**Hand-over after the visit to the fibre installation crews**

The crews need a pocket visual fault locator: a rechargeable handheld that sends red light down a fibre, so that a break or tight bend glows through the jacket. They also work in dark cabinets and want a white torch that lights the place where they plug in. Volume is 30,000 a year. It is a mid-priced tool.

**Connections**
- Takes SC, FC and ST plugs (2.5 mm ferrule). A plug must hold at 2 N and pull out straight at no more than 6 N. People push plugs in hard: allow 40 N.
- Charges from the USB Micro-B leads already in the vans.

**Targets**
- Light visible at a break 1 km away, but under 1 mW from the port (Class 2, IEC 60825-1).
- An 8-hour shift with laser and torch both lit, at 0 °C, with a cell two years old.
- No more than 145 x 42 x 30 mm and 80 g, with everything fitted.
- Stays on a pocket hem or pouch edge up to 4 mm thick, and goes on and off with one hand.
- Must not switch on when laid face down on a bench.
- 0 to 40 °C, IP54 when closed up, survives a 1 m drop.

**Service**
- The port gets many pluggings a day. Whatever wears in it must be renewable in the van without opening the case.
- A workshop must be able to change the cell with ordinary tools.

**The maker**
A small-instrument firm that moulds its own plastics. Its toolroom does not build unscrewing moulds. Assembly is by hand on one line, one shift, with a single station for optical alignment.

## Design

**What sets the size: the cold shift**

Laser and torch together draw about 0.2 W, which is 0.2 / 3.7 = 54 mA from a lithium cell. I assume 60 % of the capacity is left at 0 °C and 80 % after two years, so I can count on 48 % of the label. Eight hours then needs 54 x 8 / 0.48 = 900 mAh.

A slim round body with a 14500 cell is tempting, but 750 mAh gives 750 x 0.48 / 54 = 6.7 h. An 18650 has plenty of charge but weighs about 46 g, and that takes the whole product past 90 g. A flat 1050 mAh pouch of 52 x 25.5 x 8.2 mm weighs 21 g and gives 9.3 h. So the case is flat.

Next, where the board goes. Stacked on the cell, the case needs 1.8 mm of floor, 10.9 mm for cell and foam, 1.2 mm of board and 8.3 mm from board to outer face: 22.2 mm. With 9.5 mm of clip behind it that is 31.7 mm, over the 30 mm limit. I put cell, board and optics in line instead. The case is 14.5 mm thick at the keys and 130 mm long.

**Getting light into a 9 µm core**

A plain reamed port with 0.02 mm of play lets the ferrule sit 10 µm off centre. The core's radius is 4.5 µm, so most of the light could miss. I use the standard zirconia split sleeve, 11.4 mm long, which springs onto the ferrule and holds it by friction. Two bought fibre stubs fill the rear half of the sleeve. One is fixed in the receptacle, and the laser is aligned once, to that one. If plugs butted on it, a scratched face would mean new optics. So a loose wear stub, 3 mm long, sits ahead of it in the sleeve, and the plug butts on that, 6.5 mm inside the mouth. Dirt from plugs stays out of the optics.

The diode is a 650 nm can with a ball lens. Its holder slides across the flange of an adjusting sleeve for centring, and that sleeve slides 0.7 mm either way on the receptacle for focus. Both settings are made with the diode lit and then frozen by laser spot welds. Glue would be cheaper, but it can creep by microns. All three pieces are stainless 304, turned from bar. The sleeve ends in a skirt 0.35 mm thick, so a spot can pierce it into the receptacle.

A 40 N push goes through both stubs onto a shoulder in the receptacle. The ring of contact is 1.9 mm outside and 1.5 mm inside, about 1.07 mm², so it sees 37 MPa. From there a 9 mm hexagon passes the load into a pocket formed by both case halves. The diode carries none of it, because its wires to the board are slack.

The sleeve and the wear stub in it wear first. They sit behind the lip of a separate port nose in nickel-plated brass, screwed on with removable thread locker. Two 7 mm flats stand outside the case, so a thin spanner takes the nose off from the front. Sleeve and wear stub then pull off together. A new sleeve goes on with its stub already in it, and the first plug pushes the stub home.

**A case that closes on everything at once**

I could weld the halves together, but then the cell cannot be changed. Six thread-forming screws of 2.2 mm close the case, with at least 5.7 mm of length in their bosses. Both halves are injection-moulded ABS with 1.8 mm faces. The sides are 3.4 mm: a 1.2 mm groove with 1.1 mm on each side of it. A tongue leaves 0.8 mm of height for a 1.2 mm sponge cord, so the cord is squeezed by a third. The bosses meet before the rims do, so the squeeze does not depend on the screwdriver.

Port seal, charging cover and tether slot all lie across the seam. The halves therefore pull straight off their tools there, and only the clip's lugs on the rear half need side pins. The screw heads sit in wells closed by silicone plugs.

The board is held by one screw, the middle pair of case screws and two pairs of posts. The laser's trimmer (not drawn) and the cell's connector sit under it, where they can be reached while the rear half is off.

**Keys, lamps and torch**

Each key is a hollow silicone moulding. Its foot is squeezed by a fifth onto the board and stays sealed, while only its top dips, 0.45 mm, onto a 2.5 N switch. The keys stand 7.5 mm above the seam. Face down, the product rests on the raised tail at 8.3 mm and the collar at 10 mm, which leaves about 1.7 mm over the keys.

One smoked clear polycarbonate light guide serves all six indicator windows. A 0.3 mm film covers the panel and seals on a land round each lens. The torch is a 3 mm LED beside the port, held in the same silicone piece that seals the port.

**Cap and charging cover**

The dust cap is moulded ABS. With no unscrewing moulds available, its M8 x 0.75 thread is cut afterwards. It closes on the port seal with 0.2 mm of squeeze and comes off in about five turns. Two horns reach 3 mm past it and take an end-on fall. The silicone charging cover pulls out 6 mm on its tether and then bends aside.

**Holding a 4 mm hem**

A one-piece flexing clip is cheapest. At 30 mm long and 2 mm thick, a 4 mm hem strains it by 1.5 x 2 x 4 / 30² = 1.3 % all day, and plastic held like that relaxes. I use a stiff polycarbonate lever on a 2 mm pin, with a torsion spring of 1.1 mm stainless wire. The spring's rate is about 196 N·mm per radian. A preload of 30° gives 103 N·mm, or 4.5 N at the jaw 23 mm from the pin. Pressing the thumb end opens the jaw about 4.5 mm, with 5.5 N at the end of the stroke.

**Order of assembly**

1. Epoxy the fixed stub into the receptacle, fit the split sleeve, and weld the diode into its holder. Align and weld the optics.
2. Add port nose, port seal and torch LED, then solder the wires to the board.
3. Put light guide, keys, foam tape and charging cover in the front half. Lay in the board with its optics and screw it down. Fit the cell.
4. Plug in the cell and trim the laser against a power meter, with a thick-cored probe that reaches the fixed stub. Then push the wear stub in through the mouth.
5. Fit spring, clip and pin to the rear half, then its cord and foam pad.
6. Close with six screws, plug the wells, stick on the film, test, and fit the cap.

**Against the brief**

- **Size:** met. 130 x 38 x 27 mm closed, and about 29 mm thick with the clip fully open, against 145 x 42 x 30 mm.
- **Mass:** met. My own goal is 62 g. The tally of the parts comes to about 68 g, over my goal but under 80 g.
- **Shift at 0 °C:** 9.3 h worked out, but it rests on my two capacity factors. To be tested.
- **Under 1 mW:** missed after a fault in the electronics. Without one, it is set on each unit against a meter, at the fixed stub. A wear stub can only lose light, so the port stays under 1 mW with any of them. To be tested over temperature. A thermistor near the diode (not drawn) raises the current as it warms, but nothing measures the light itself, so an ageing diode dims unnoticed. Retrimming means opening the case and taking out the wear stub, because a trim through a worn one could let a new one pass 1 mW. Worse, one fault in thermistor or driver could drive the 5 mW diode past 1 mW at the port. Before release the laser needs a monitor photodiode and a cut-out, separate from the driver, that keeps the port under 1 mW after any single fault. Still to be worked out are the level at which it cuts, from how closely the photodiode follows the port's light between 0 and 40 °C, and what happens when the photodiode itself fails. The model has neither part yet.
- **1 km reach:** I allow 0.5 dB for the wear stub and about 10 dB for the kilometre, so 1 mW falls to 0.09 mW. To be tested.
- **Plugs:** the port takes a 2.5 mm ferrule. The 2 to 6 N pull is what the standard sleeve is made for; to be tested.
- **40 N push:** met at the shoulder, at 37 MPa against the 205 MPa or so at which 304 yields. The plastic pocket is to be tested.
- **Micro-B:** the mouth of the socket (not drawn) lies about 1 mm inside the case's side, so leads with bulky mouldings are to be tested.
- **Hem:** met for opening, 4.5 mm against 4 mm. Staying on, and going on and off with one hand, are to be tested.
- **Face down:** met, with 1.7 mm clear.
- **Torch:** it points the same way as the port. Whether it lights the plugging place well enough in a dark cabinet is to be tested.
- **IP54:** to be tested. The cord is in two lengths that butt on the port seal and the charging cover, and those four joints are the likeliest leaks.
- **1 m drop:** to be tested. The fall carries 0.068 x 9.81 x 1 = 0.67 J.
- **0 to 40 °C:** to be tested on whole units.
- **Port renewal:** the split sleeve, the wear stub and the nose come out from the front, though the torch hood crowds the spanner on one side. It leaves about 3.3 mm for the jaw, so a spanner that slim must be found, or the hood cut back, before release. Whether the plastic pocket holds the hexagon while the thread locker breaks loose is to be tested. Plugs never touch the fixed stub, but the wear stub can tap it at each plugging. Its polished face can be cleaned with the sleeve off, but a scratched one still means new optics. Whether it lasts, and whether the wear stub stays put as plugs are pulled, is to be tested.
- **Cell change:** met. Six silicone plugs and six screws come out, then the cell is unplugged and peeled off its foam tape.
- **One alignment station:** 2,000 hours a year leaves 4 minutes a unit, here and at every other place on the hand line. To be tested.
- **Price:** not costed. The welded optics are the part to watch.

The cap has no tether and can be lost. I left the tether off to keep the port clear for plugs, but with the cap gone the port isn't closed up for IP54. This stays open: the cap needs a tether that clears the plugs, unless the crews agree to carry spares, which I have yet to ask them.

design.py (build123d, millimetres) builds the pieces and their assembly, and ends with product, the parts list, where each made piece names the folder of its shop programs. Its other words: bodies: what moves as one, the first standing still; joins: how the copies of a body hold; joints: a tree, each at 0 in the pose drawn; after: joints that move first; holds_by: the pair that keeps a setting, or hand, or load; stops: copies that meet at the end of a range; followers: pushed along until they touch; springs: their two ends; cables: drawn only; order: each copy with the way it comes from, and how far; show: about six seconds of the product at work; stands: false if it is held, hung or bolted down; comes_out: pulls right out; limbs: a latch, tab or flap that bends as part of its piece; yearly: how many are made in a year; spec: the ratings, loads, sizes and flows of such a product. Part 1 of 2:

FILE: design.py
import functools
import math

from build123d import *

# Case. Its origin is the tail end, on the port's axis, in the plane of the seam.
LENGTH, NOSE_X, TAIL_R = 130, 116.3, 55
FRONT, BACK, COLLAR, PAD, BAND = 7, 7.5, 10, 8.3, 4.2  # heights from the seam
WALL, SIDE_WALL, DRAFT, GAP = 1.8, 3.4, 1.5, 0.15  # each rim stops GAP short of the seam
ROOM_END = NOSE_X - SIDE_WALL
# Rows: x, half width, half width of the top, height, edge radius
TAIL_CORNER = [(-0.5, 12.7), (2, 14.7), (6, 16.8), (10.5, 17.6)]
FRONT_ROWS = [(25.5, 17.8, 15, PAD, 3), (27.5, 17.85, 14.7, FRONT, 1.5), (102.8, 19, 14.7, FRONT, 1.5)]
REAR_ROWS = [(102.8, 19, 14.7, BACK, 2)]
NOSE_ROWS = [(106, 19, 14.5, COLLAR, 2.5), (111, 18.4, 13.9, 9.7, 2.5), (116.5, 17.8, 15.8, 6.7, 1.5), (125, 16.9, 15.3, 6, 1.5)]
HORN_TIP = [(128, 16.3, 14.8, 5.8, 1.5), (129.4, 15.9, 14.4, 5.4, 1.5), (130.2, 15.4, 13.9, 4.7, 1.5)]
REAR_CORNER = [(5.5, 2), (5.5, 2.5), (4.6, 3.4), (4, BAND)]  # bevel and band of the rear shell at each row of the tail's corner
SCOOP = [(8, 8.5, PAD), (19.5, 8.8, 7.5), (25.5, 11, 7.2)]  # x, half width and height of its floor
HORN_ROOT_Y, HORN_TIP_Y, HORN_LIP = 11.6, 12.3, 0.6
RIB_X, RIB_PITCH, RIBS, RIB_R, RIB_PROUD = 63.5, 4.5, 12, 0.7, 0.45
LAND, GROOVE_W, GROOVE_D, TONGUE_W, TONGUE_H, CORD_D = 1.1, 1.2, 1.5, 0.9, 0.7, 1.2  # the tongue squeezes the sponge cord by a third

# Panel
PANEL_HALF, PANEL_X, FILM = 13.5, (21.3, 22.8, 27, 102.2), 0.3
KEY_XS, KEY, KEY_TOP, KEY_R, KEY_PROUD, KEY_PLAY = (82, 70), 9.7, 6.5, 2.4, 0.5, 0.15
KEY_FLANGE, KEY_FOOT, KEY_SQUEEZE, KEY_WALL, KEY_WEB, KEY_STEM, KEY_GAP, KEY_WELL = 11.8, 2, 0.4, 0.7, 0.6, 5.5, 0.2, 12.6
DOTS, DOT_D = [(90.7, 4 * (1.5 - i)) for i in range(4)], 1.5
LAMPS, LAMP = [(99.5, -8.8), (95, -8.8)], (1.7, 4.2)
CEILING, FLOOR, SQUEEZE, GUIDE_T, LENS_LAND = FRONT - WALL, WALL - BACK, 0.15, 1.2, 0.7

# Inside
BOARD_X, BOARD_HALF, BOARD_T, BOARD_TOP, NOTCH_X, NOTCH_HALF, USB_TAB = (64, 103.8), 14.6, 1.2, -1.3, 99.4, 6, 9.6
BOARD_Z = BOARD_TOP - BOARD_T
# Case screws: x, y, top of the rear shell's tower, seat of the head. The middle pair clamps the board too.
SCREW_PAIRS = [(7, 8.5, BOARD_TOP, -3.1), (67.5, 11.5, BOARD_Z, -3.6), (107.7, 13, BOARD_TOP, -3.1)]
CASE_SCREWS = [(x, side * y, top, seat) for x, y, top, seat in SCREW_PAIRS for side in (1, -1)]
BOARD_SCREW, BOARD_GRIPS = (99.5, 11), [(90.5, -13.2), (102.2, -13.2)]
BOSSES = [*(screw[:2] for screw in CASE_SCREWS), BOARD_SCREW]
BOARD_HOLES = [(x, y) for x, y in BOSSES if BOARD_X[0] < x < BOARD_X[1]]
SCREW_D, CASE_SCREW_L, BOARD_SCREW_L, PILOT_D, PILOT_DEPTH, CLEAR_D, BOSS_D, TOWER_D, HEAD_ROOM = 2.2, 8, 6.5, 1.75, 6.8, 2.5, 4.4, 7.2, 4.6
PLUG_D, PLUG_T, PLUG_LEAD, HEAD_H = 5.2, 2, 0.4, 1.8
CELL, CELL_X, CELL_Z = (52, 25.5, 8.2), 37.2, (CEILING + FLOOR) / 2  # an 802550 pouch with its protection board and wrap
TAPE, TAPE_X, CELL_PLAY, RIB_T = (40, 22, 1.5), 41.5, 0.3, 1.2
CELL_END = CELL_X + CELL[0] / 2
BULKHEAD_X = CELL_END + CELL_PLAY + RIB_T / 2
SOCKET, SOCKET_AT, SOCKET_PITCH = (4.5, 5.4, 1.55), (77, 4.5), 1.2  # Molex Pico-EZmate, three ways, under the board
SWITCH, SWITCH_BODY, SWITCH_H, SWITCH_TRAVEL, PLUNGER_D = 4.5, 3.2, 7, 0.25, 2.5
KEY_TRAVEL = KEY_GAP + SWITCH_TRAVEL
LEAD_D, LEAD_HOLE = 0.45, 0.8

# Optical module: each piece's z points out of the port
PORT_X, HEX_AF, HEX_L, THREAD_D, THREAD_PITCH, THREAD_FROM, BARREL_L = 109.3, 9, 2, 8, 0.75, 6.5, 11  # the cap's thread, M8 x 0.75
SNOUT_D, PORT_L, LIP, FERRULE_D, FERRULE_PLAY = 4.3, 16, 0.6, 2.5, 0.1  # enters the body of an SC, FC or ST plug, and holds its 2.5 ferrule by friction
FLATS_AF, FLATS_FROM = 7, 8
SPLIT_D, SPLIT_L, SPLIT_PLAY, SPLIT_FLOAT = 3.2, 11.4, 0.15, 0.2  # the standard SC and FC sleeve; the wear stub ends at its middle
SPLIT_SEAT = PORT_L - LIP - SPLIT_FLOAT - SPLIT_L
STUB_L, WEAR_L, STUB_BORE, STUB_CHAMFER, BEAM_D = 7.5, 3, 2.52, 0.3, 1.5  # the fixed stub, and the loose one that plugs butt on
STUB_X = PORT_X + SPLIT_SEAT + SPLIT_L / 2 - WEAR_L - STUB_L
SCREW_IN_D, SCREW_IN_PITCH, SCREW_IN_L, TAP_L, TAP_DRILL_L, NECK_D, RELIEF = 5, 0.5, 6.5, 7.3, 8.1, 4.2, 1.5
MODULE_D, SPIGOT_D, SPIGOT_L, LENS_ROOM = 7, 4.4, 2.3, 2.8
SLEEVE_D, SLEEVE_L, SLEEVE_FLANGE, SLEEVE_X, SLEEVE_PLAY = 6, 2.8, 0.8, PORT_X - 5.5, 0.04
SKIRT_D, SKIRT_L = 5.1, 1.2  # the sleeve's thin end, through which laser spots reach the spigot at any focus
HOLDER_BORE, HEADER_D, HEADER_L, SEAT_D, FOCUS = 4, 5.6, 1.2, 5.62, 6.7  # TO-56 can; the sleeve sets the focus 0.7 either way
HOLDER_X = STUB_X - FOCUS - HEADER_L
HOLDER_L = SLEEVE_X - HOLDER_X
DIODE_PIN, DIODE_PADS = 2.5, [(97.5, side * 4.2) for side in (1, -1)]
CRADLE_PLAY, CRUSH, HOLDER_PLAY = 0.05, 0.04, 0.3

# Cap, torch and USB cover
CAP_X, CAP_L, CAP_D, CAP_TOP_D, CAP_GRIP, FLUTES, FLUTE_W = 116.5, 10.5, 13.3, 12.4, 7.3, 12, 1.5
CAP_BORE, CAP_THREAD_L, CAP_LEAD = 9.2, 6, 0.3
TORCH_Y, HOOD, HOOD_H, LED_X, LED_D = -9.1, (5.6, 4.5), (1.7, 2.6), 113.2, 3
SEAL_D, SEAL_FLANGE = 10.4, 1.2
SEAL_X, SEAL_L = ROOM_END - SEAL_FLANGE, SEAL_FLANGE + SIDE_WALL + 0.4
TORCH_PADS = [(102.4, TORCH_Y + side * 1.27) for side in (1, -1)]
COVER_X, COVER_H, COVER_Y, COVER_TAB = (73, 88.2), 7, -19, 1.6
RECESS_Y, USB_X, USB_WINDOW, NAIL_Y = -16.4, 79.2, (10.2, 6), -17.85  # USB Micro-B
COVER_BAND, COVER_POCKET = (0.2, 1.2), (8.8, 1.45, 3.8)
TETHER_X, TETHER, TETHER_HEAD, TETHER_WALL, COVER_PULL = 86.6, (1, 2.2), (3.6, 1.5), 1.1, 6

# Pocket clip. Its origin is the pivot, and its jaw lies toward -x
PIVOT_X, PIVOT_Z, CLIP_TILT, CLIP_OPEN = 88, -9.9, 5, 11.4
CLIP_W, CLIP_END_W, CLIP_T, CLIP_DROP, THUMB, JAW, CLIP_TIP = 11, 8, 2.4, 2.4, 26, 23, 29.5
PIN_D, PIN_L, KNURL_D, LUG_R, LUG_T, LUG_FOOT = 2, 16, 2.2, 2.6, 2.4, (-6, 6)
EAR_R, EAR_T, EAR_Y, EAR_FOOT, TOOTH = 2.2, 1.5, 4.5, (-19, 16), 0.8
LUG_HOLE, EAR_HOLE = PIN_D + 0.02, PIN_D + 0.2
WIRE, COIL_R, COILS, COIL_PITCH, LEG, LEG_SPREAD, PRELOAD = 1.1, 2.2, 4, 1.15, 12, (2, CLIP_TILT + 2), 30  # 4.5 N at the jaw
SPRING_SEAT, SPRING_SEAT_W, SPRING_SEAT_X, SPRING_SEAT_L = 0.75, 7, LEG / 2 - 0.8, LEG + 3.6
SEAM_Z = 17  # above the floor; the clip lies lowest

UP = (Align.CENTER, Align.CENTER, Align.MIN)
LEAN = math.tan(math.radians(DRAFT))


def section(x, half, top, height, radius, band=BAND):
    """Half of the case, across: an upright band, a chamfer and a flat top."""
    band = min(band, height - 1.8)
    side = [(half, GAP), (half - LEAN * band, band), (top, height)]
    with BuildSketch(Plane.YZ.offset(x)) as sketch:
        Polygon(*side, *[(-y, z) for y, z in side[::-1]], align=None)
        fillet(sketch.vertices().filter_by_position(Axis.Y, 1, COLLAR + 1), radius)
    return sketch.sketch


def post(d, start, end, draft=0.5):
    """A drafted round boss or core pin along z, d across at its start."""
    height = abs(end - start)
    cone = Solid.make_cone(d / 2, d / 2 + height * math.tan(math.radians(draft)), height) if draft else Solid.make_cylinder(d / 2, height)
    return Plane((0, 0, start), z_dir=(0, 0, end - start)) * cone


def rib(x, y, length, width, start, end, draft=0.5):
    """A drafted rib along z, length by width at its start."""
    plane = Plane((x, y, start), (1, 0, 0), (0, 0, end - start))
    return Solid.extrude_taper(plane * Face.make_rect(length, width), plane.z_dir * abs(end - start), -draft)


@functools.cache
def room_plan(grow=0):
    with BuildSketch() as plan:
        with BuildLine():
            side = [(5, 12), (9, 17.5 - SIDE_WALL), (106, 19 - SIDE_WALL), (ROOM_END, 18.2 - SIDE_WALL)]
            wall = Polyline(*side, *[(x, -y) for x, y in side[::-1]])
            ThreePointArc(wall @ 1, (SIDE_WALL, 0), wall @ 0)
        make_face()
        fillet(plan.vertices(), 2)
        if grow:
            offset(amount=grow)
    return plan.sketch


@functools.cache
def room(front, grow=0):
    # The room in a shell that lies face up
    floor = (FRONT if front else BACK) - WALL
    tail = [(10, 14, PAD - WALL - 0.3), (17, 14, PAD - WALL - 0.6), (20, 13.6, floor)] if front else [(10, 13, floor)]
    rows = [(1, 13, 3.4), (6, 13 if front else 12.5, 5.2), *tail, (103.6, 13.8, floor), (106.8, 13.6, COLLAR - WALL), (110.6, 13, 7.7), (115.5, 14, 5.2)]
    with BuildPart() as inside:
        for x, top, height in rows:
            with BuildSketch(Plane.YZ.offset(x)):
                side = [(20, -3), (20, -2 + grow), (top + grow / 2, height + grow)]
                Polygon(*side, *[(-y, z) for y, z in side[::-1]], align=None)
        loft(ruled=True)
        extrude(Pos(Z=-2) * room_plan(grow + 2 * LEAN), 12, dir=(0, 0, 1), taper=DRAFT, mode=Mode.INTERSECT)
    return inside.part


def horn_cores(grow=0):
    with BuildSketch() as cores:
        Polygon((NOSE_X + 0.4, 13.3), (127, 13.7), (127, 15), (NOSE_X + 0.4, 16.1), align=None)
        fillet(cores.vertices(), 0.6)
        if grow:
            offset(amount=grow)
        mirror(about=Plane.XZ)
    return cores.sketch


@functools.cache
def half_case(front):
    """A shell that lies face up, before its bosses and openings."""
    height, radius, corner = (PAD, 3, [(2.8, BAND)] * len(TAIL_CORNER)) if front else (BACK, 2, REAR_CORNER)
    tail = [(x, half, half - bevel, height, radius, band) for (x, half), (bevel, band) in zip(TAIL_CORNER, corner)]
    with BuildPart() as case:
        loft([section(*row) for row in tail])
        loft([section(*row) for row in [tail[-1], *(FRONT_ROWS if front else REAR_ROWS), *NOSE_ROWS]], ruled=True)
        loft([section(*row) for row in [NOSE_ROWS[-1], *HORN_TIP]])
        with BuildSketch(Plane.XZ) as tail_end:
            Polygon((0, 0), (0.2, 7.2), (22, 9.6), (22, 12), (-9, 12), (-9, 0), align=None)
            fillet(tail_end.vertices().sort_by_distance((0, 7, 0))[0], 7)
        turned = Axis((TAIL_R, 0, 0), (0, 0, 1))
        add(Solid.revolve(tail_end.sketch.face().rotate(turned, -40), 80, turned), mode=Mode.SUBTRACT)
        with BuildSketch() as notch:  # leaves the two horns
            side = [(NOSE_X, HORN_ROOT_Y), (LENGTH, HORN_TIP_Y), (LENGTH, 20), (LENGTH + 5, 20)]
            Polygon(*[(x, -y) for x, y in side], *side[::-1], align=None)
            fillet(notch.vertices().filter_by_position(Axis.Y, -13, 13), 0.9)
        extrude(amount=COLLAR, taper=-DRAFT, mode=Mode.SUBTRACT)
        extrude(horn_cores(), 4.3, dir=(0, 0, 1), taper=DRAFT, mode=Mode.SUBTRACT)  # the horns are cored
        add(room(front), mode=Mode.SUBTRACT)
    return case.part


def seal_outline(grow=0):
    """Port ring and torch seat; its x is the case's -z."""
    with BuildSketch() as outline:
        Circle(SEAL_D / 2 + grow)
        with Locations((0, TORCH_Y + 2)):
            RectangleRounded(HOOD[0] + 2 * grow, HOOD[1] + 4 + 2 * grow, 2 + grow)
    return outline.sketch


def on_axis(x, y=0):
    return Location((x, y, 0), (0, 90, 0))


@functools.cache
def seam_openings():
    """What both shells leave free: the nose window, and the cover's recess, socket window, tether slot and nail notch."""
    with BuildPart() as openings:
        extrude(on_axis(ROOM_END - 1) * seal_outline(-SQUEEZE), SIDE_WALL + 2, dir=(1, 0, 0))
        with BuildSketch(Plane.XZ.offset(-RECESS_Y)):
            with Locations((sum(COVER_X) / 2, 0)):
                RectangleRounded(COVER_X[1] - COVER_X[0] - SQUEEZE, COVER_H - SQUEEZE, 1.2)
        extrude(amount=4)
        with BuildSketch(Plane.XZ.offset(-RECESS_Y + 0.5)):
            with Locations((USB_X, 0)):
                RectangleRounded(*USB_WINDOW, 0.5)
            with Locations((TETHER_X, 0)):
                Rectangle(TETHER[0] + 0.3, TETHER[1] + 0.3)
        extrude(amount=-2.5)
        with BuildSketch():
            tip = COVER_X[0] - COVER_TAB
            Polygon((tip - 3.5, COVER_Y), (COVER_X[0] + 2, COVER_Y), (COVER_X[0] + 2, NAIL_Y), (tip - 1, NAIL_Y), align=None)
        extrude(amount=COVER_H / 2 - 0.6, both=True)
    return openings.part


def cradles(way):
    # The hexagon's pocket takes push, pull and torque, and the screws squeeze it between two crush ribs.
    # The rear rib stands clear of the aligned holder
    middle, pocket = PORT_X - HEX_L / 2, HEX_L + 2 * CRADLE_PLAY
    with BuildPart() as ribs:
        add(rib(middle, 0, pocket + 2 * RIB_T, 12.4, way * GAP, way * COLLAR))
        add(rib(HOLDER_X + HOLDER_L / 2, 0, RIB_T, 11, way * GAP, way * COLLAR))
        for x, radius in ((HOLDER_X, MODULE_D / 2 + HOLDER_PLAY), (SLEEVE_X, SLEEVE_D / 2 + HOLDER_PLAY), (PORT_X, THREAD_D / 2 + CRADLE_PLAY)):
            add(on_axis(x) * Solid.make_cylinder(radius, 4), mode=Mode.SUBTRACT)
        with BuildSketch(Plane(on_axis(middle))):
            RegularPolygon(HEX_AF / 2 + CRADLE_PLAY, 6, major_radius=False, rotation=30)
        extrude(amount=pocket / 2, both=True, mode=Mode.SUBTRACT)
        add(rib(middle, 0, pocket, 7, 0, way * COLLAR, -0.5), mode=Mode.SUBTRACT)
        add(rib(middle, 0, pocket + RIB_T, 1, way * (HEX_AF / 2 - CRUSH), way * COLLAR))
    return ribs.part


def track(width):
    """The seal's way round the case."""
    middle = LAND + GROOVE_W / 2
    return room_plan(middle + width / 2) - room_plan(middle - width / 2)


def cover_gap():
    """Where the USB cover takes the place of tongue and cord."""
    return Pos(sum(COVER_X) / 2, RECESS_Y) * Face.make_rect(COVER_X[1] - COVER_X[0] - SQUEEZE, 6)


def panel(grow=0):
    x0, x1, x2, x3 = PANEL_X
    with BuildSketch() as outline:
        with BuildLine():
            side = [(x1 - grow, 9 + grow / 3), (x2 - grow / 2, PANEL_HALF + grow), (x3 + grow, PANEL_HALF + grow)]
            edge = Polyline(*[(x, -y) for x, y in side], *side[::-1])
            ThreePointArc(edge @ 1, (x0 - grow, 0), edge @ 0)
        make_face()
        fillet(outline.vertices(), 0.5)
    return outline.sketch


def windows(grow=0):
    with BuildSketch() as lights:
        with Locations(*DOTS):
            Circle(DOT_D / 2 + grow)
        with Locations(*LAMPS):
            RectangleRounded(LAMP[0] + 2 * grow, LAMP[1] + 2 * grow, 0.4 + grow)
    return lights.sketch


def key_holes(play=KEY_PLAY):
    with BuildSketch() as holes:
        with Locations(*[(x, 0) for x in KEY_XS]):
            RectangleRounded(KEY + 2 * play, KEY + 2 * play, KEY_R + play)
    return holes.sketch


@functools.cache
def make_front_shell():
    with BuildPart() as shell:
        with Locations(*BOSSES):
            add(post(BOSS_D, BOARD_TOP, COLLAR).rotate(Axis.Z, 180))
        for side, tail, middle, nose in zip((1, -1), BOSSES[0:2], BOSSES[2:4], BOSSES[4:6]):  # webs tie the bosses to the wall
            add(rib(tail[0] - 3, tail[1], 4, 1.2, GAP, COLLAR))
            add(rib(middle[0], middle[1] + 3 * side, 1.3, 4, GAP, COLLAR))
            add(rib(nose[0], nose[1] + 2.6 * side, 3.6, 4, GAP, COLLAR))
            for step in (-18, -6, 6, 18):  # the cell's pocket
                add(rib(CELL_X + step, side * (CELL[1] / 2 + CELL_PLAY + 2), 2, 4, GAP, COLLAR))
        add(rib(2 * CELL_X - BULKHEAD_X, 0, RIB_T, 10, 1, COLLAR))
        add(rib(BULKHEAD_X, 0, RIB_T, 34, 1, COLLAR))
        with Locations(*BOARD_GRIPS):  # with their fellows in the rear shell they grip the board's free side
            add(post(2.2, BOARD_TOP, COLLAR))
        with BuildSketch(Plane.XY.offset(BOARD_TOP + KEY_FOOT - KEY_SQUEEZE)):  # the keys' well presses their feet on the board
            with Locations((sum(KEY_XS) / 2, 0)):
                RectangleRounded(KEY_XS[0] - KEY_XS[1] + KEY_WELL, KEY_WELL, KEY_R + 1.4)
        extrude(amount=FRONT, taper=-0.5)
        add(cradles(1))
        add(room(True, 0.8), mode=Mode.INTERSECT)
        add(half_case(True))
        extrude(Pos(Z=GAP) * (track(TONGUE_W) - cover_gap()), TONGUE_H + GAP, dir=(0, 0, -1))
        extrude(Pos(Z=GAP) * (horn_cores(HORN_LIP) - horn_cores()), TONGUE_H + GAP, dir=(0, 0, -1))  # lips tie the horns' halves
        loft([Pos(Z=FRONT - FILM) * panel(0.25), Pos(Z=FRONT + 1.5) * panel(1.7)], ruled=True, mode=Mode.SUBTRACT)
        for x, half, z in SCOOP:  # the scoop in the tail
            with BuildSketch(Plane.YZ.offset(x)):
                Polygon((-half, z), (half, z), (half + 3, z + 1.5), (-half - 3, z + 1.5), align=None)
        loft(ruled=True, mode=Mode.SUBTRACT)
        extrude(Pos(Z=FRONT) * key_holes(), FRONT, dir=(0, 0, -1), taper=-0.6, mode=Mode.SUBTRACT)
        extrude(Pos(Z=CEILING - 0.5) * windows(LENS_LAND + 0.1), WALL + 1, dir=(0, 0, 1), mode=Mode.SUBTRACT)
        add(seam_openings(), mode=Mode.SUBTRACT)
        with Locations(*BOSSES):
            add(post(PILOT_D, BOARD_TOP, BOARD_TOP + PILOT_DEPTH, -0.5), mode=Mode.SUBTRACT)
    return shell.part


def grip_rib(x):
    """One rib on the +y side: up the band, and fading out over the chamfer."""
    (x0, y0), (x1, y1) = TAIL_CORNER[-1], REAR_ROWS[0][:2]
    y = y0 + (y1 - y0) * (x - x0) / (x1 - x0) + RIB_PROUD - RIB_R
    with BuildPart() as ridge:
        with BuildLine() as path:
            FilletPolyline((x, y, 0), (x, y - LEAN * BAND, -BAND + 0.1), (x, y - 4.4, -BACK + RIB_R + 0.2), radius=1.6)
        with BuildSketch(path.line ^ 0):
            Circle(RIB_R)
        sweep()
        split(bisect_by=Plane.XY.offset(-GAP), keep=Keep.BOTTOM)
    return ridge.part


def eye(foot, root, radius):
    """Side outline of a lug or ear round the pivot; its foot lies in the wall at z = root."""
    with BuildSketch(Plane.XZ) as outline:
        Polygon(*[(x, root) for x in sorted(foot, reverse=root > 0)], (0, -math.copysign(radius - 0.1, root)), align=None)
        Circle(radius)
    return extrude(outline.sketch, PIN_L, both=True, mode=Mode.PRIVATE)


def pin_hole(d):
    return Solid.make_cylinder(d / 2, 2 * PIN_L, Plane.XZ.offset(-PIN_L))


def spring_seat(floor):
    """A recess for the coil and one leg; its floor lies that far from the pivot."""
    return rib(SPRING_SEAT_X, 0, SPRING_SEAT_L, SPRING_SEAT_W, floor, 0, 1)

@functools.cache
def make_rear_shell():
    with BuildPart() as shell:
        add([Pos(x, y) * post(TOWER_D, top, -COLLAR) for x, y, top, _ in CASE_SCREWS])
        with Locations((KEY_XS[1], 0), *BOARD_GRIPS):  # posts and cross ribs back the board; the first rib also stops the cell
            add(post(2.2, BOARD_Z, -COLLAR))
        add([rib(x, 0, RIB_T, 34, BOARD_Z, -COLLAR) for x in (BULKHEAD_X, KEY_XS[0])])
        add(rib(BULKHEAD_X, SOCKET_AT[1], 3, 4, FLOOR + 0.8, 0), mode=Mode.SUBTRACT)  # the cell's wires pass here
        add(rib(PIVOT_X + SPRING_SEAT_X, 0, SPRING_SEAT_L + WALL, SPRING_SEAT_W + WALL, FLOOR + SPRING_SEAT, -COLLAR))  # backs the spring's seat
        add(cradles(-1))
        add(room(False, 0.8).mirror(Plane.XY), mode=Mode.INTERSECT)
        add(half_case(False).mirror(Plane.XY))
        ribs = [grip_rib(RIB_X - i * RIB_PITCH) for i in range(RIBS)]
        add(ribs + [one.mirror(Plane.XZ) for one in ribs])
        with Locations((PIVOT_X, 0, PIVOT_Z)):  # the clip's lugs
            for side in (1, -1):
                blade = rib(0, side * (PIN_L - LUG_T) / 2, 14, LUG_T - 0.1, -LUG_R - 0.1, 3)
                add(blade & eye(LUG_FOOT, 2.9, LUG_R))
            add([pin_hole(LUG_HOLE), spring_seat(-BACK - PIVOT_Z + SPRING_SEAT)], mode=Mode.SUBTRACT)
        extrude(track(GROOVE_W), GROOVE_D, dir=(0, 0, -1), mode=Mode.SUBTRACT)
        extrude(horn_cores(HORN_LIP + 0.1), TONGUE_H + 0.1, dir=(0, 0, -1), mode=Mode.SUBTRACT)
        add(seam_openings(), mode=Mode.SUBTRACT)
        add(rib(USB_X, RECESS_Y + 2.1, USB_TAB, 2, -4, 0), mode=Mode.SUBTRACT)  # room for the socket's soldered legs
        add([Pos(x, y) * post(HEAD_ROOM, seat, -COLLAR - 1) for x, y, _, seat in CASE_SCREWS], mode=Mode.SUBTRACT)
        add([Pos(x, y) * post(CLEAR_D, top, seat, 0) for x, y, top, seat in CASE_SCREWS], mode=Mode.SUBTRACT)
    return shell.part


def make_overlay():
    with BuildPart() as overlay:
        with BuildSketch():
            add(panel())
            # The lamps' windows are cut and filled by the lenses, not left clear in the print
            add([key_holes(KEY_PLAY + 0.1), windows(0.1)], mode=Mode.SUBTRACT)
        extrude(amount=FILM)
    return overlay.part


def make_key():
    # The foot stays sealed on the board and the wall ends below the panel; the top dips on its sloping web
    top, shoulder, run = FRONT + KEY_PROUD - BOARD_TOP, FRONT - FILM - BOARD_TOP, (KEY - KEY_TOP) / 2

    def hat(inset, drop):
        """Upright wall, slope and flat top."""
        rows = [(inset, 0), (inset, shoulder + (top - shoulder) * inset / run - drop), (run, top - drop)]
        with BuildPart() as shape:
            for less, z in rows:
                with BuildSketch(Plane.XY.offset(z)):
                    RectangleRounded(KEY - 2 * less, KEY - 2 * less, KEY_R - less)
            loft(ruled=True)
        return shape.part

    with BuildPart() as key:
        with BuildSketch():
            RectangleRounded(KEY_FLANGE, KEY_FLANGE, KEY_R + (KEY_FLANGE - KEY) / 2)
        extrude(amount=KEY_FOOT)
        add(hat(0, 0))
        add(hat(KEY_WALL, KEY_WEB), mode=Mode.SUBTRACT)
        add(post(KEY_STEM, SWITCH_H + KEY_GAP, top - KEY_WEB / 2, 3))
    return key.part


def make_light_guide():
    # One plate under the ceiling. Each post stands close over its lamp, and the overlay seals on the land round each lens
    x, (far, y), rim = DOTS[0][0], LAMPS[0], 2.1
    with BuildPart() as guide:
        with BuildSketch(Plane.XY.offset(CEILING)) as plate:
            Polygon((x - rim, 8.1), (x - rim, y - 3.1), (far + rim, y - 3.1), (far + rim, y + 3.4), (x + rim, y + 3.4), (x + rim, 8.1), align=None)
            fillet(plate.vertices(), 0.8)
        extrude(amount=GUIDE_T, dir=(0, 0, -1))
        extrude(Pos(Z=CEILING) * windows(LENS_LAND), WALL - FILM, dir=(0, 0, 1))
        extrude(Pos(Z=CEILING) * windows(), WALL, dir=(0, 0, 1))
        extrude(Pos(Z=CEILING - 1) * windows(0.3), CEILING - 1 - BOARD_TOP - 1.1, dir=(0, 0, -1), taper=1)
    return guide.part


def make_dust_cap():
    core = THREAD_D - THREAD_PITCH  # the thread is tapped, not moulded
    with BuildPart() as cap:
        add(post(CAP_D, 0, CAP_GRIP, -0.6))
        chamfer(cap.edges().sort_by(Axis.Z)[-1], 0.3)
        with BuildSketch():
            with PolarLocations(CAP_D / 2, FLUTES, 180 / FLUTES):
                Rectangle(2 * (CAP_D - CAP_TOP_D), FLUTE_W)
        extrude(amount=CAP_GRIP, taper=-1.5, mode=Mode.SUBTRACT)
        add(post(CAP_TOP_D, 0, CAP_L, -0.6))
        chamfer(cap.edges().sort_by(Axis.Z)[-1], 0.8)
        add([post(THREAD_D, 0, CAP_THREAD_L, 0), post(core, 0, CAP_BORE, 0), post(THREAD_D + 2 * CAP_LEAD, 0, 1, -45)], mode=Mode.SUBTRACT)
    return cap.part


def make_nose_seal():
    """Seals port and torch in the nose wall; its hood shades the torch."""
    with BuildPart() as seal:
        extrude(seal_outline(0.7), SEAL_FLANGE, dir=(0, 0, 1))
        extrude(seal_outline(), SEAL_L, dir=(0, 0, 1))
        with BuildSketch(Plane.XY.offset(SEAL_L)):
            with Locations((0, TORCH_Y)):
                RectangleRounded(*HOOD, 2)
        extrude(amount=HOOD_H[1] + 1)
        with BuildSketch(Plane.YZ):
            with BuildLine():
                inner, outer = (TORCH_Y + HOOD[1] / 2 + 0.2, SEAL_L + HOOD_H[0]), (TORCH_Y - HOOD[1] / 2 - 0.2, SEAL_L + HOOD_H[1])
                RadiusArc(outer, inner, 12)
                Polyline(inner, (inner[0], 10), (outer[0], 10), outer)
            make_face()
        extrude(amount=HOOD[0], both=True, mode=Mode.SUBTRACT)
        Hole((THREAD_D - SQUEEZE) / 2)
        with Locations((0, TORCH_Y)):
            Hole((LED_D - SQUEEZE) / 2)
    return seal.part


def make_usb_cover():
    (x0, x1), (proud, width), tip = COVER_X, COVER_BAND, COVER_X[0] - COVER_TAB
    with BuildPart() as cover:
        with BuildSketch(Plane.XZ.offset(-RECESS_Y)):
            with Locations(((x0 + x1) / 2, 0)):
                RectangleRounded(x1 - x0, COVER_H, 1.2)
        extrude(amount=RECESS_Y - COVER_Y)
        chamfer(cover.edges().group_by(Axis.Y)[0], 0.2)
        with BuildSketch(Plane.XZ.offset(-NAIL_Y)):  # the tab, bevelled underneath for a fingernail
            Polygon((x0 + 0.5, -2.8), (x0 + 0.5, 2.8), (x0, 2.8), (tip, 1.6), (tip, -1.6), (x0, -2.8), align=None)
        extrude(amount=NAIL_Y - COVER_Y)
        chamfer(cover.edges().filter_by(Axis.Z).group_by(Axis.X)[0].sort_by(Axis.Y)[-1], 0.55)
        with BuildPart() as band:  # seals in the recess and holds the cover shut
            with BuildSketch(Plane.XZ.offset(-RECESS_Y)):
                with Locations(((x0 + x1) / 2, 0)):
                    RectangleRounded(x1 - x0 + 2 * proud, COVER_H + 2 * proud, 1.2 + proud)
            extrude(amount=width)
            chamfer(band.edges().filter_by(Plane.XZ), proud + 0.05)
        with Locations((USB_X, RECESS_Y, 0)):  # room for the socket's mouth
            Box(*COVER_POCKET, align=(Align.CENTER, Align.MAX, Align.CENTER), mode=Mode.SUBTRACT)
        with BuildSketch():  # the tether runs out through its slot until the head meets the wall, then bends aside
            with Locations((TETHER_X, RECESS_Y)):
                Rectangle(TETHER[0], TETHER_WALL + COVER_PULL, align=(Align.CENTER, Align.MIN))
            with Locations((TETHER_X, RECESS_Y + TETHER_WALL + COVER_PULL)):
                RectangleRounded(*TETHER_HEAD, 0.4, align=(Align.CENTER, Align.MIN))
        extrude(amount=TETHER[1] / 2, both=True)
    return cover.part


def clip_line():
    """The clip's inner face from the side: thumb end, jaw and flared tip."""
    tilt = math.radians(CLIP_TILT)
    jaw = (-BACK - PIVOT_Z - JAW * math.sin(tilt)) / math.cos(tilt) - TOOTH
    return [(THUMB, -CLIP_DROP), (-JAW + 5, -CLIP_DROP), (-JAW, jaw), (-JAW - 1, jaw - math.tan(tilt)), (-CLIP_TIP, -3.4)]


def make_pocket_clip():
    line = clip_line()
    with BuildPart() as clip:
        with BuildSketch(Plane.XZ) as side:
            Polygon(*line, *[(x, z - CLIP_T) for x, z in line[::-1]], align=None)
            fillet(side.vertices().filter_by_position(Axis.X, -CLIP_TIP + 1, 0), 0.8)
        extrude(amount=CLIP_W, both=True)
        with BuildSketch(Plane.XY.offset(0.6)) as plan:
            edge = [(THUMB, CLIP_END_W / 2), (EAR_FOOT[1], CLIP_W / 2), (EAR_FOOT[0], CLIP_W / 2), (-CLIP_TIP, CLIP_END_W / 2)]
            Polygon(*edge, *[(x, -y) for x, y in edge[::-1]], align=None)
            fillet(plan.vertices(), 2.5)
        extrude(amount=7, dir=(0, 0, -1), taper=DRAFT, mode=Mode.INTERSECT)
        for side in (1, -1):  # the ears run on as ribs, against a pull on the jaw
            add(rib(0, side * EAR_Y, 40, EAR_T, EAR_R + 0.1, -3) & eye(EAR_FOOT, -2.9, EAR_R))
        with BuildSketch(Plane.XZ):  # the tooth lets cloth in over its ramp and holds it on its steep face
            (x0, z0), (x1, z1) = line[2:4]
            Polygon((x0, z0 + TOOTH), (x0 - 0.5, z0 + TOOTH - 0.05), (x1 - 2, z1 - 1.3), (x0 + 0.15, z0 - 0.6), align=None)
        extrude(amount=3.5, both=True)
        add([pin_hole(EAR_HOLE), spring_seat(-CLIP_DROP - SPRING_SEAT)], mode=Mode.SUBTRACT)
    return clip.part


def spring_wrap():
    return 360 * COILS + 180 - sum(LEG_SPREAD)


def make_clip_spring():
    # Wound about z
    with BuildPart() as spring:
        with BuildLine():
            coil = Helix(COIL_PITCH, COIL_PITCH * spring_wrap() / 360, COIL_R)
        with BuildSketch(coil ^ 0):
            Circle(WIRE / 2)
        sweep(is_frenet=True)
        for end, way in ((0, -1), (1, 1)):
            leg = Vector((coil % end).X, (coil % end).Y).normalized() * way
            add(Solid.make_cylinder(WIRE / 2 - 0.01, LEG + 0.1, Plane(coil @ end - leg * 0.1, z_dir=leg)))
    return spring.part


def turned(*outline):
    """A round piece from its (diameter, z) corners."""
    with BuildPart() as piece:
        with BuildSketch(Plane.XZ):
            Polygon(*[(d / 2, z) for d, z in outline], align=None)
        revolve(axis=Axis.Z)
    return piece.part


def make_port_nose():
    # Tightened well beyond the cap's torque; a 7 mm spanner on its flats takes it out from outside, to change the split sleeve and wear stub
    with BuildPart() as nose:
        Cylinder(THREAD_D / 2, BARREL_L, align=UP)
        chamfer(nose.edges().filter_by(GeomType.CIRCLE), 0.5)
        with Locations((0, 0, FLATS_FROM)), GridLocations(0, FLATS_AF + 2, 1, 2):
            Box(THREAD_D, 2, BARREL_L, align=UP, mode=Mode.SUBTRACT)
        Cylinder(SNOUT_D / 2, PORT_L, align=UP)
        chamfer(nose.edges().sort_by(Axis.Z)[-1], 0.2)
        for d, depth in ((SCREW_IN_D, TAP_L), (SCREW_IN_D - SCREW_IN_PITCH, TAP_DRILL_L), (SPLIT_D + SPLIT_PLAY, PORT_L - LIP), (FERRULE_D + FERRULE_PLAY, PORT_L)):
            Cylinder(d / 2, depth, align=UP, mode=Mode.SUBTRACT)
        chamfer(nose.edges().group_by(Axis.Z)[-1].sort_by(SortBy.RADIUS)[0], 0.3)  # leads the ferrule in
    return nose.part


def make_receptacle():
    rear, floor = -HEX_L - SPIGOT_L, STUB_X - PORT_X
    with BuildPart() as body:
        with BuildSketch():
            RegularPolygon(HEX_AF / 2, 6, major_radius=False)
        extrude(amount=-HEX_L)
        add(turned((0, rear), (SPIGOT_D - SLEEVE_PLAY, rear), (SPIGOT_D - SLEEVE_PLAY, -HEX_L), (NECK_D, 0), (NECK_D, RELIEF),
                   (SCREW_IN_D, RELIEF), (SCREW_IN_D, SCREW_IN_L - 0.4), (NECK_D, SCREW_IN_L), (0, SCREW_IN_L)))
        for d, z in ((SPLIT_D + SPLIT_PLAY, SPLIT_SEAT), (STUB_BORE, floor), (BEAM_D, rear)):  # seats of split sleeve and stub, and the beam's way
            add(post(d, SCREW_IN_L, z, 0), mode=Mode.SUBTRACT)
        add(post(LENS_ROOM, rear, rear + 1, -45), mode=Mode.SUBTRACT)
    return body.part


def make_adjusting_sleeve():
    with BuildPart() as sleeve:
        Cylinder(MODULE_D / 2, SLEEVE_FLANGE, align=UP)
        Cylinder(SLEEVE_D / 2, SLEEVE_L - SKIRT_L, align=UP)
        Cylinder(SKIRT_D / 2, SLEEVE_L, align=UP)
        Hole(SPIGOT_D / 2)
    return sleeve.part


def make_diode_holder():
    with BuildPart() as holder:
        Cylinder(MODULE_D / 2, HOLDER_L, align=UP)
        Hole(HOLDER_BORE / 2)
        Cylinder(SEAT_D / 2, HEADER_L, align=UP, mode=Mode.SUBTRACT)
    return holder.part


def make_circuit_board():
    with BuildPart() as board:
        with BuildSketch() as outline:
            side = [(BOARD_X[0], BOARD_HALF), (BOARD_X[1], BOARD_HALF), (BOARD_X[1], NOTCH_HALF), (NOTCH_X, NOTCH_HALF)]
            Polygon(*[(x, -y) for x, y in side], *side[::-1], align=None)
            with Locations((USB_X, RECESS_Y)):  # the tab brings the socket's mouth out to where a plug can seat
                Rectangle(USB_TAB, 4, align=(Align.CENTER, Align.MIN))
            fillet(outline.vertices(), 0.8)
            with Locations(*BOARD_HOLES):
                Circle(CLEAR_D / 2, mode=Mode.SUBTRACT)
            with Locations(*DIODE_PADS, *TORCH_PADS):
                Circle(LEAD_HOLE / 2, mode=Mode.SUBTRACT)
        extrude(amount=BOARD_T)
    return board.part


def make_cell_tape():
    # Adhesive foam, squeezed on each side of the cell; the rear one sticks to its shell only
    with BuildPart() as tape:
        with BuildSketch():
            RectangleRounded(*TAPE[:2], 2)
        extrude(amount=TAPE[2])
    return tape.part


def make_screw_plug():
    # Keeps water out of a screw's well
    with BuildPart() as plug:
        Cylinder(PLUG_D / 2, PLUG_T, align=UP)
        chamfer(plug.edges().filter_by(GeomType.CIRCLE), PLUG_LEAD)
    return plug.part


# Bought parts
def bent_lead(y, back):
    """From the part's base, back along its axis and down through the board."""
    with BuildPart() as lead:
        with BuildLine() as path:
            FilletPolyline((0, y, 0.2), (0, y, -back), (0.6 - BOARD_Z, y, -back), radius=0.6)
        with BuildSketch(path.line ^ 0):
            Circle(LEAD_D / 2)
        sweep()
    return lead.part


def make_laser_diode():
    with BuildPart() as diode:
        Cylinder(HEADER_D / 2, HEADER_L, align=UP)
        Cylinder(1.8, HEADER_L + 2.6, align=UP)
        with Locations((0, 0, HEADER_L + 2.5)):
            Sphere(0.75)
        with Locations((0, 1, -DIODE_PIN), (0, -1, -DIODE_PIN)):
            Cylinder(LEAD_D / 2, DIODE_PIN, align=UP)
        with Locations((-1, 0, -1)):  # the can's own pin is clipped; the chip is insulated from it, so the port is dead
            Cylinder(LEAD_D / 2, 1, align=UP)
    return diode.part


def make_torch_led():
    with BuildPart() as led:
        Cylinder(LED_D / 2, 5.2, align=UP)
        fillet(led.edges().sort_by(Axis.Z)[-1], 1.4)
        add([bent_lead(y - TORCH_Y, LED_X - x) for x, y in TORCH_PADS])
    return led.part


def make_fibre_stub(length):
    end = FERRULE_D - 2 * STUB_CHAMFER
    return turned((0, 0), (end, 0), (FERRULE_D, STUB_CHAMFER), (FERRULE_D, length - STUB_CHAMFER), (end, length), (0, length))


def make_split_sleeve():
    with BuildPart() as sleeve:
        Cylinder(SPLIT_D / 2, SPLIT_L, align=UP)
        Hole((FERRULE_D - 0.01) / 2)
        Box(SPLIT_D, 0.4, SPLIT_L, align=(Align.MIN, Align.CENTER, Align.MIN), mode=Mode.SUBTRACT)
    return sleeve.part


def make_switch():
    with BuildPart() as switch:
        Box(SWITCH, SWITCH, SWITCH_BODY, align=UP)
        with GridLocations(6, 3, 2, 2):
            Box(1.6, 0.7, 0.3, align=UP)
        add(post(PLUNGER_D + 0.1, SWITCH_BODY, SWITCH_BODY - 1 - SWITCH_TRAVEL, 0), mode=Mode.SUBTRACT)
    return switch.part


def make_plunger():
    return Part() + post(PLUNGER_D, SWITCH_BODY - 1, SWITCH_H, 0)


def make_cell():
    with BuildPart() as cell:
        Box(*CELL)
        fillet(cell.edges().filter_by(Axis.X), 2)
    return cell.part


def make_cell_connector():
    return Box(*SOCKET, align=UP)


def make_seal_cords():
    """The long and the short length, between the nose seal and the USB cover."""
    way = (Pos(Z=CORD_D / 2 - GROOVE_D) * room_plan(LAND + GROOVE_W / 2)).wire()
    with BuildPart() as cord:
        with BuildSketch(way ^ 0):
            Circle(CORD_D / 2)
        sweep(path=way)
        extrude(cover_gap(), GROOVE_D + 1, both=True, mode=Mode.SUBTRACT)
        add(seam_openings(), mode=Mode.SUBTRACT)
    return cord.solids().sort_by(SortBy.VOLUME, reverse=True)[:2]


def make_screw(length):
    blank = turned((0, -length), (0.4, -length), (SCREW_D, 1.8 - length), (SCREW_D, 0), (4.2, 0), (4.2, 1), (2.8, HEAD_H), (0, HEAD_H))
    return blank - Pos(Z=HEAD_H) * (Box(2.2, 0.5, 2) + Box(0.5, 2.2, 2))


def make_clip_pin():
    # The knurl at the driven end is drawn plain, at its crests
    return turned((0, 0), (PIN_D - 0.4, 0), (KNURL_D, 0.2), (KNURL_D, LUG_T - 0.3), (PIN_D, LUG_T), (PIN_D, PIN_L - 0.4), (PIN_D - 0.4, PIN_L), (0, PIN_L))

if __name__ == "__main__":
    case = Pos(Z=SEAM_Z)
    pivot = case * Pos(PIVOT_X, 0, PIVOT_Z)
    keys = [case * Pos(x, 0, BOARD_TOP) for x in KEY_XS]
    key, switch, plunger, screw, plug = make_key(), make_switch(), make_plunger(), make_screw(CASE_SCREW_L), make_screw_plug()
    tape, (long_cord, short_cord) = make_cell_tape(), make_seal_cords()
    coil = pivot * Rot(-90, 0, 0) * Rot(0, 0, 90 + LEG_SPREAD[1]) * Pos(Z=-COIL_PITCH * spring_wrap() / 720)
    assembly = Compound(children=[
        case * make_front_shell(),  # Front shell-1
        case * make_rear_shell(),  # Rear shell-1
        case * Pos(Z=FRONT - FILM) * make_overlay(),  # Overlay-1
        keys[0] * key,  # Torch key-1
        keys[1] * key,  # Laser key-1
        case * make_light_guide(),  # Light guide-1
        case * on_axis(CAP_X) * make_dust_cap(),  # Dust cap-1
        case * on_axis(SEAL_X) * make_nose_seal(),  # Nose seal-1
        case * make_usb_cover(),  # USB cover-1
        pivot * Rot(0, CLIP_TILT, 0) * make_pocket_clip(),  # Pocket clip-1
        coil * make_clip_spring(),  # Clip spring-1
        pivot * Pos(Y=PIN_L / 2) * Rot(90, 0, 0) * make_clip_pin(),  # Clip pin-1
        case * on_axis(PORT_X) * make_port_nose(),  # Port nose-1
        case * on_axis(PORT_X) * Rot(Z=30) * make_receptacle(),  # Receptacle-1
        case * on_axis(STUB_X) * make_fibre_stub(STUB_L),  # Fibre stub-1
        case * on_axis(STUB_X + STUB_L) * make_fibre_stub(WEAR_L),  # Wear stub-1
        case * on_axis(PORT_X + SPLIT_SEAT) * make_split_sleeve(),  # Split sleeve-1
        case * on_axis(SLEEVE_X) * make_adjusting_sleeve(),  # Adjusting sleeve-1
        case * on_axis(HOLDER_X) * make_diode_holder(),  # Diode holder-1
        case * on_axis(HOLDER_X) * make_laser_diode(),  # Laser diode-1
        case * on_axis(LED_X, TORCH_Y) * make_torch_led(),  # Torch LED-1
        case * Pos(Z=BOARD_Z) * make_circuit_board(),  # Circuit board-1
        *[place * switch for place in keys],  # Switch
        *[place * plunger for place in keys],  # Switch plunger
        case * Pos(CELL_X, 0, CELL_Z) * make_cell(),  # Cell-1
        case * Pos(TAPE_X, 0, CEILING - TAPE[2]) * tape,  # Cell tape-1
        case * Pos(TAPE_X, 0, FLOOR) * tape,  # Cell pad-1
        case * Pos(*SOCKET_AT, BOARD_Z - SOCKET[2]) * make_cell_connector(),  # Cell connector-1
        case * long_cord,  # Long seal-1
        case * short_cord,  # Short seal-1
        *[case * Location((x, y, seat), (180, 0, 0)) * screw for x, y, _, seat in CASE_SCREWS],  # Case screw
        case * Location((*BOARD_SCREW, BOARD_Z), (180, 0, 0)) * make_screw(BOARD_SCREW_L),  # Board screw-1
        *[case * Pos(x, y, seat - HEAD_H - PLUG_T) * plug for x, y, _, seat in CASE_SCREWS],  # Screw plug
    ])


def at(x, y=0, z=0):
    return [x, y, z + SEAM_Z]


def made(folder, material, finish, **more):
    return {"folder": folder, "material": material, "finish": finish, **more}


def thread(male, d, pitch, start, end):
    return {"male": male, "d": d, "pitch": pitch, "from": [0, 0, start], "to": [0, 0, end]}


RED, STEEL = "#f5231c plastic", "stainless steel 304"
TACTILE = "tactile switch 4.5 x 4.5 x 7, 2.5 N, 12 V 50 mA"
AHEAD, BEHIND, ABOVE, BELOW = [1, 0, 0], [-1, 0, 0], [0, 0, 1], [0, 0, -1]
SIX = range(1, len(CASE_SCREWS) + 1)
CAP_TURNS = math.ceil((PORT_X + PORT_L - CAP_X) / THREAD_PITCH)  # the thread lets go after five; the lift off the snout counts as further turns
product = {
    "name": "Fibre visual fault locator",
    "yearly": 30000,
    "pieces": {
        "Front shell": made("front_shell", "ABS", RED),
        "Rear shell": made("rear_shell", "ABS", RED),
        "Overlay": made("overlay", "PC", "#38383b plastic"),
        "Torch key": made("key", "silicone", "#ff9412 rubber"),
        "Laser key": made("key", "silicone", "#58b4f5 rubber"),
        "Light guide": made("light_guide", "PC", "smoked clear"),
        "Dust cap": made("dust_cap", "ABS", "black plastic", threads=[thread(False, THREAD_D, THREAD_PITCH, 0, CAP_THREAD_L)]),
        "Nose seal": made("nose_seal", "silicone", "black rubber"),
        "USB cover": made("usb_cover", "silicone", "black rubber"),
        "Pocket clip": made("pocket_clip", "PC", RED),
        "Clip spring": made("clip_spring", "stainless spring steel 301", "stainless steel", flexible=True),
        "Port nose": made("port_nose", "brass C360", "nickel",
                          threads=[thread(True, THREAD_D, THREAD_PITCH, THREAD_FROM, BARREL_L), thread(False, SCREW_IN_D, SCREW_IN_PITCH, 0, TAP_L)]),
        "Receptacle": made("receptacle", STEEL, "stainless steel", threads=[thread(True, SCREW_IN_D, SCREW_IN_PITCH, RELIEF, SCREW_IN_L)]),
        "Adjusting sleeve": made("adjusting_sleeve", STEEL, "stainless steel"),
        "Diode holder": made("diode_holder", STEEL, "stainless steel"),
        "Circuit board": made("circuit_board", "FR4", "green plastic"),
        "Cell tape": made("cell_tape", "foam", "black foam"),
        "Cell pad": made("cell_tape", "foam", "black foam"),
        "Screw plug": made("screw_plug", "silicone", "black rubber"),
        "Laser diode": {"bought": "laser diode TO-56 with ball lens and insulated can, 650 nm 5 mW, 2.2 V 22 mA", "finish": "gold", "material": "steel", "grams": 0.3},
        "Fibre stub": {"bought": "fibre stub, zirconia ferrule 2.5 x 7.5 with 9/125 glass fibre", "finish": "white ceramic", "material": "ceramic", "grams": 0.2},
        "Wear stub": {"bought": "fibre stub, zirconia ferrule 2.5 x 3 with 9/125 glass fibre, both ends polished", "finish": "white ceramic", "material": "ceramic", "grams": 0.1},
        "Split sleeve": {"bought": "zirconia split sleeve 2.5 x 3.2 x 11.4", "finish": "white ceramic", "material": "ceramic", "grams": 0.1},
        "Torch LED": {"bought": "white LED 3 mm, flangeless, 3 V 20 mA", "finish": "clear", "material": "epoxy", "grams": 0.15},
        "Switch": {"bought": TACTILE, "finish": "black plastic", "grams": 0.15},
        "Switch plunger": {"bought": TACTILE, "finish": "black plastic", "grams": 0.02},
        "Cell": {"bought": "lithium polymer cell 802550, 3.7 V 1050 mAh, with protection board and 10k thermistor", "finish": "aluminium", "grams": 21},
        "Cell connector": {"bought": "wire-to-board connector, 3 ways at 1.2 mm, 2 A: socket with the cell's plug", "finish": "white plastic", "material": "PA6", "grams": 0.06},
        "Long seal": {"bought": "silicone sponge seal cord 1.2 mm, long length", "finish": "black rubber", "material": "foam"},
        "Short seal": {"bought": "silicone sponge seal cord 1.2 mm, short length", "finish": "black rubber", "material": "foam"},
        "Clip pin": {"bought": "knurled pin 2 x 16", "material": "stainless steel", "finish": "stainless steel", "grams": 0.4},
        "Case screw": {"bought": f"TAPPING {SCREW_D}x{CASE_SCREW_L}"},
        "Board screw": {"bought": f"TAPPING {SCREW_D}x{BOARD_SCREW_L}"},
    },
    "bodies": {"case": [], "cap": ["Dust cap-1"], "clip": ["Pocket clip-1"], "usb cover": ["USB cover-1"], "torch key": ["Torch key-1"], "laser key": ["Laser key-1"],
               "torch plunger": ["Switch plunger-1"], "laser plunger": ["Switch plunger-2"]},
    "joins": [
        ["Overlay-1", "Front shell-1", "glue"],  # self-adhesive, as are tape and pad
        ["Cell tape-1", "Front shell-1", "glue"], ["Cell-1", "Cell tape-1", "glue"], ["Cell pad-1", "Rear shell-1", "glue"],
        ["Light guide-1", "Front shell-1", "glue"],
        ["Clip pin-1", "Rear shell-1", "press"],
        ["Fibre stub-1", "Receptacle-1", "glue"],  # epoxy, in a slip fit against a shoulder
        ["Wear stub-1", "Split sleeve-1", "press"],  # the sleeve's own spring grips it
        ["Receptacle-1", "Port nose-1", "glue"],  # removable thread locker, which also seals the port
        # Laser spots, two rounds of three at each joint
        ["Laser diode-1", "Diode holder-1", "weld"], ["Adjusting sleeve-1", "Receptacle-1", "weld"], ["Diode holder-1", "Adjusting sleeve-1", "weld"],
        *[[f"Screw plug-{n}", "Rear shell-1", "press"] for n in SIX],
        *[[part, "Circuit board-1", "solder"] for part in ("Cell connector-1", "Torch LED-1", "Switch-1", "Switch-2")],
    ],
    "joints": [
        {"name": "cap", "type": "screw", "on": "case", "moves": "cap", "at": at(CAP_X), "axis": AHEAD, "pitch": THREAD_PITCH, "range": [0, 360 * CAP_TURNS], "comes_out": True,
         "holds_by": ["Dust cap-1", "Nose seal-1"]},
        {"name": "clip", "type": "hinge", "on": "case", "moves": "clip", "at": at(PIVOT_X, 0, PIVOT_Z), "axis": [0, -1, 0], "range": [0, CLIP_OPEN]},
        {"name": "cover pull", "type": "slide", "on": "case", "moves": "usb cover", "at": at(TETHER_X, RECESS_Y), "axis": [0, -1, 0], "range": [0, COVER_PULL],
         "holds_by": ["USB cover-1", "Front shell-1"]},
        *[{"name": f"{use} {part}", "type": "slide", "on": "case", "moves": f"{use} {part}", "at": at(x, 0, CEILING), "axis": BELOW, "range": [0, travel]}
          for use, x in zip(("torch", "laser"), KEY_XS) for part, travel in (("key", KEY_TRAVEL), ("plunger", SWITCH_TRAVEL))],
    ],
    "limbs": [{"name": "cover", "of": "USB cover-1", "box": [[COVER_X[0] - 3, COVER_Y - 1, -COVER_H], [COVER_X[1] + 1, RECESS_Y + 1.5, COVER_H]],
               "at": [TETHER_X + TETHER[0] / 2, RECESS_Y + 1.5, 0], "axis": ABOVE, "range": [0, 90], "after": {"cover pull": COVER_PULL}}],
    "followers": [{"joint": f"{use} plunger", "between": [f"Switch plunger-{n}", f"{use.title()} key-1"], "toward": -1} for n, use in ((1, "torch"), (2, "laser"))],
    "stops": [{"joint": "clip", "at": end, "between": ["Pocket clip-1", "Rear shell-1"]} for end in (0, CLIP_OPEN)]
    + [{"joint": "cover pull", "at": COVER_PULL, "between": ["USB cover-1", "Front shell-1"]}],
    "springs": [{"copy": "Clip spring-1", "from": ["case", at(PIVOT_X + LEG, 2.6, SPRING_SEAT - BACK - WIRE / 2)],
                 "to": ["clip", at(PIVOT_X + LEG - 0.4, -2.6, PIVOT_Z - 3.6)]}],
    "cables": [
        # The cell's plus, minus and thermistor, bowed for slack
        *[{"d": 0.8, "finish": f"{colour} plastic", "through": [["case", at(x, SOCKET_AT[1] + way * SOCKET_PITCH + bow, BOARD_Z - SOCKET[2] / 2), AHEAD]
                                                                for x, bow in ((CELL_END, 0), (KEY_XS[1], 1.5), (SOCKET_AT[0] - SOCKET[0] / 2, 0))]}
          for colour, way in (("red", -1), ("black", 0), ("yellow", 1))],
        # Slack wires keep the port's loads off the diode's pins
        *[{"d": 0.6, "finish": f"{colour} plastic", "through": [["case", at(HOLDER_X - DIODE_PIN, side), BEHIND],
                                                                ["case", at(x - 2.5, side * 2.8, 1.8), [0, side, 0.5]], ["case", at(x, y, BOARD_TOP), BELOW]]}
          for colour, side, (x, y) in zip(("black", "red"), (1, -1), DIODE_PADS)],
    ],
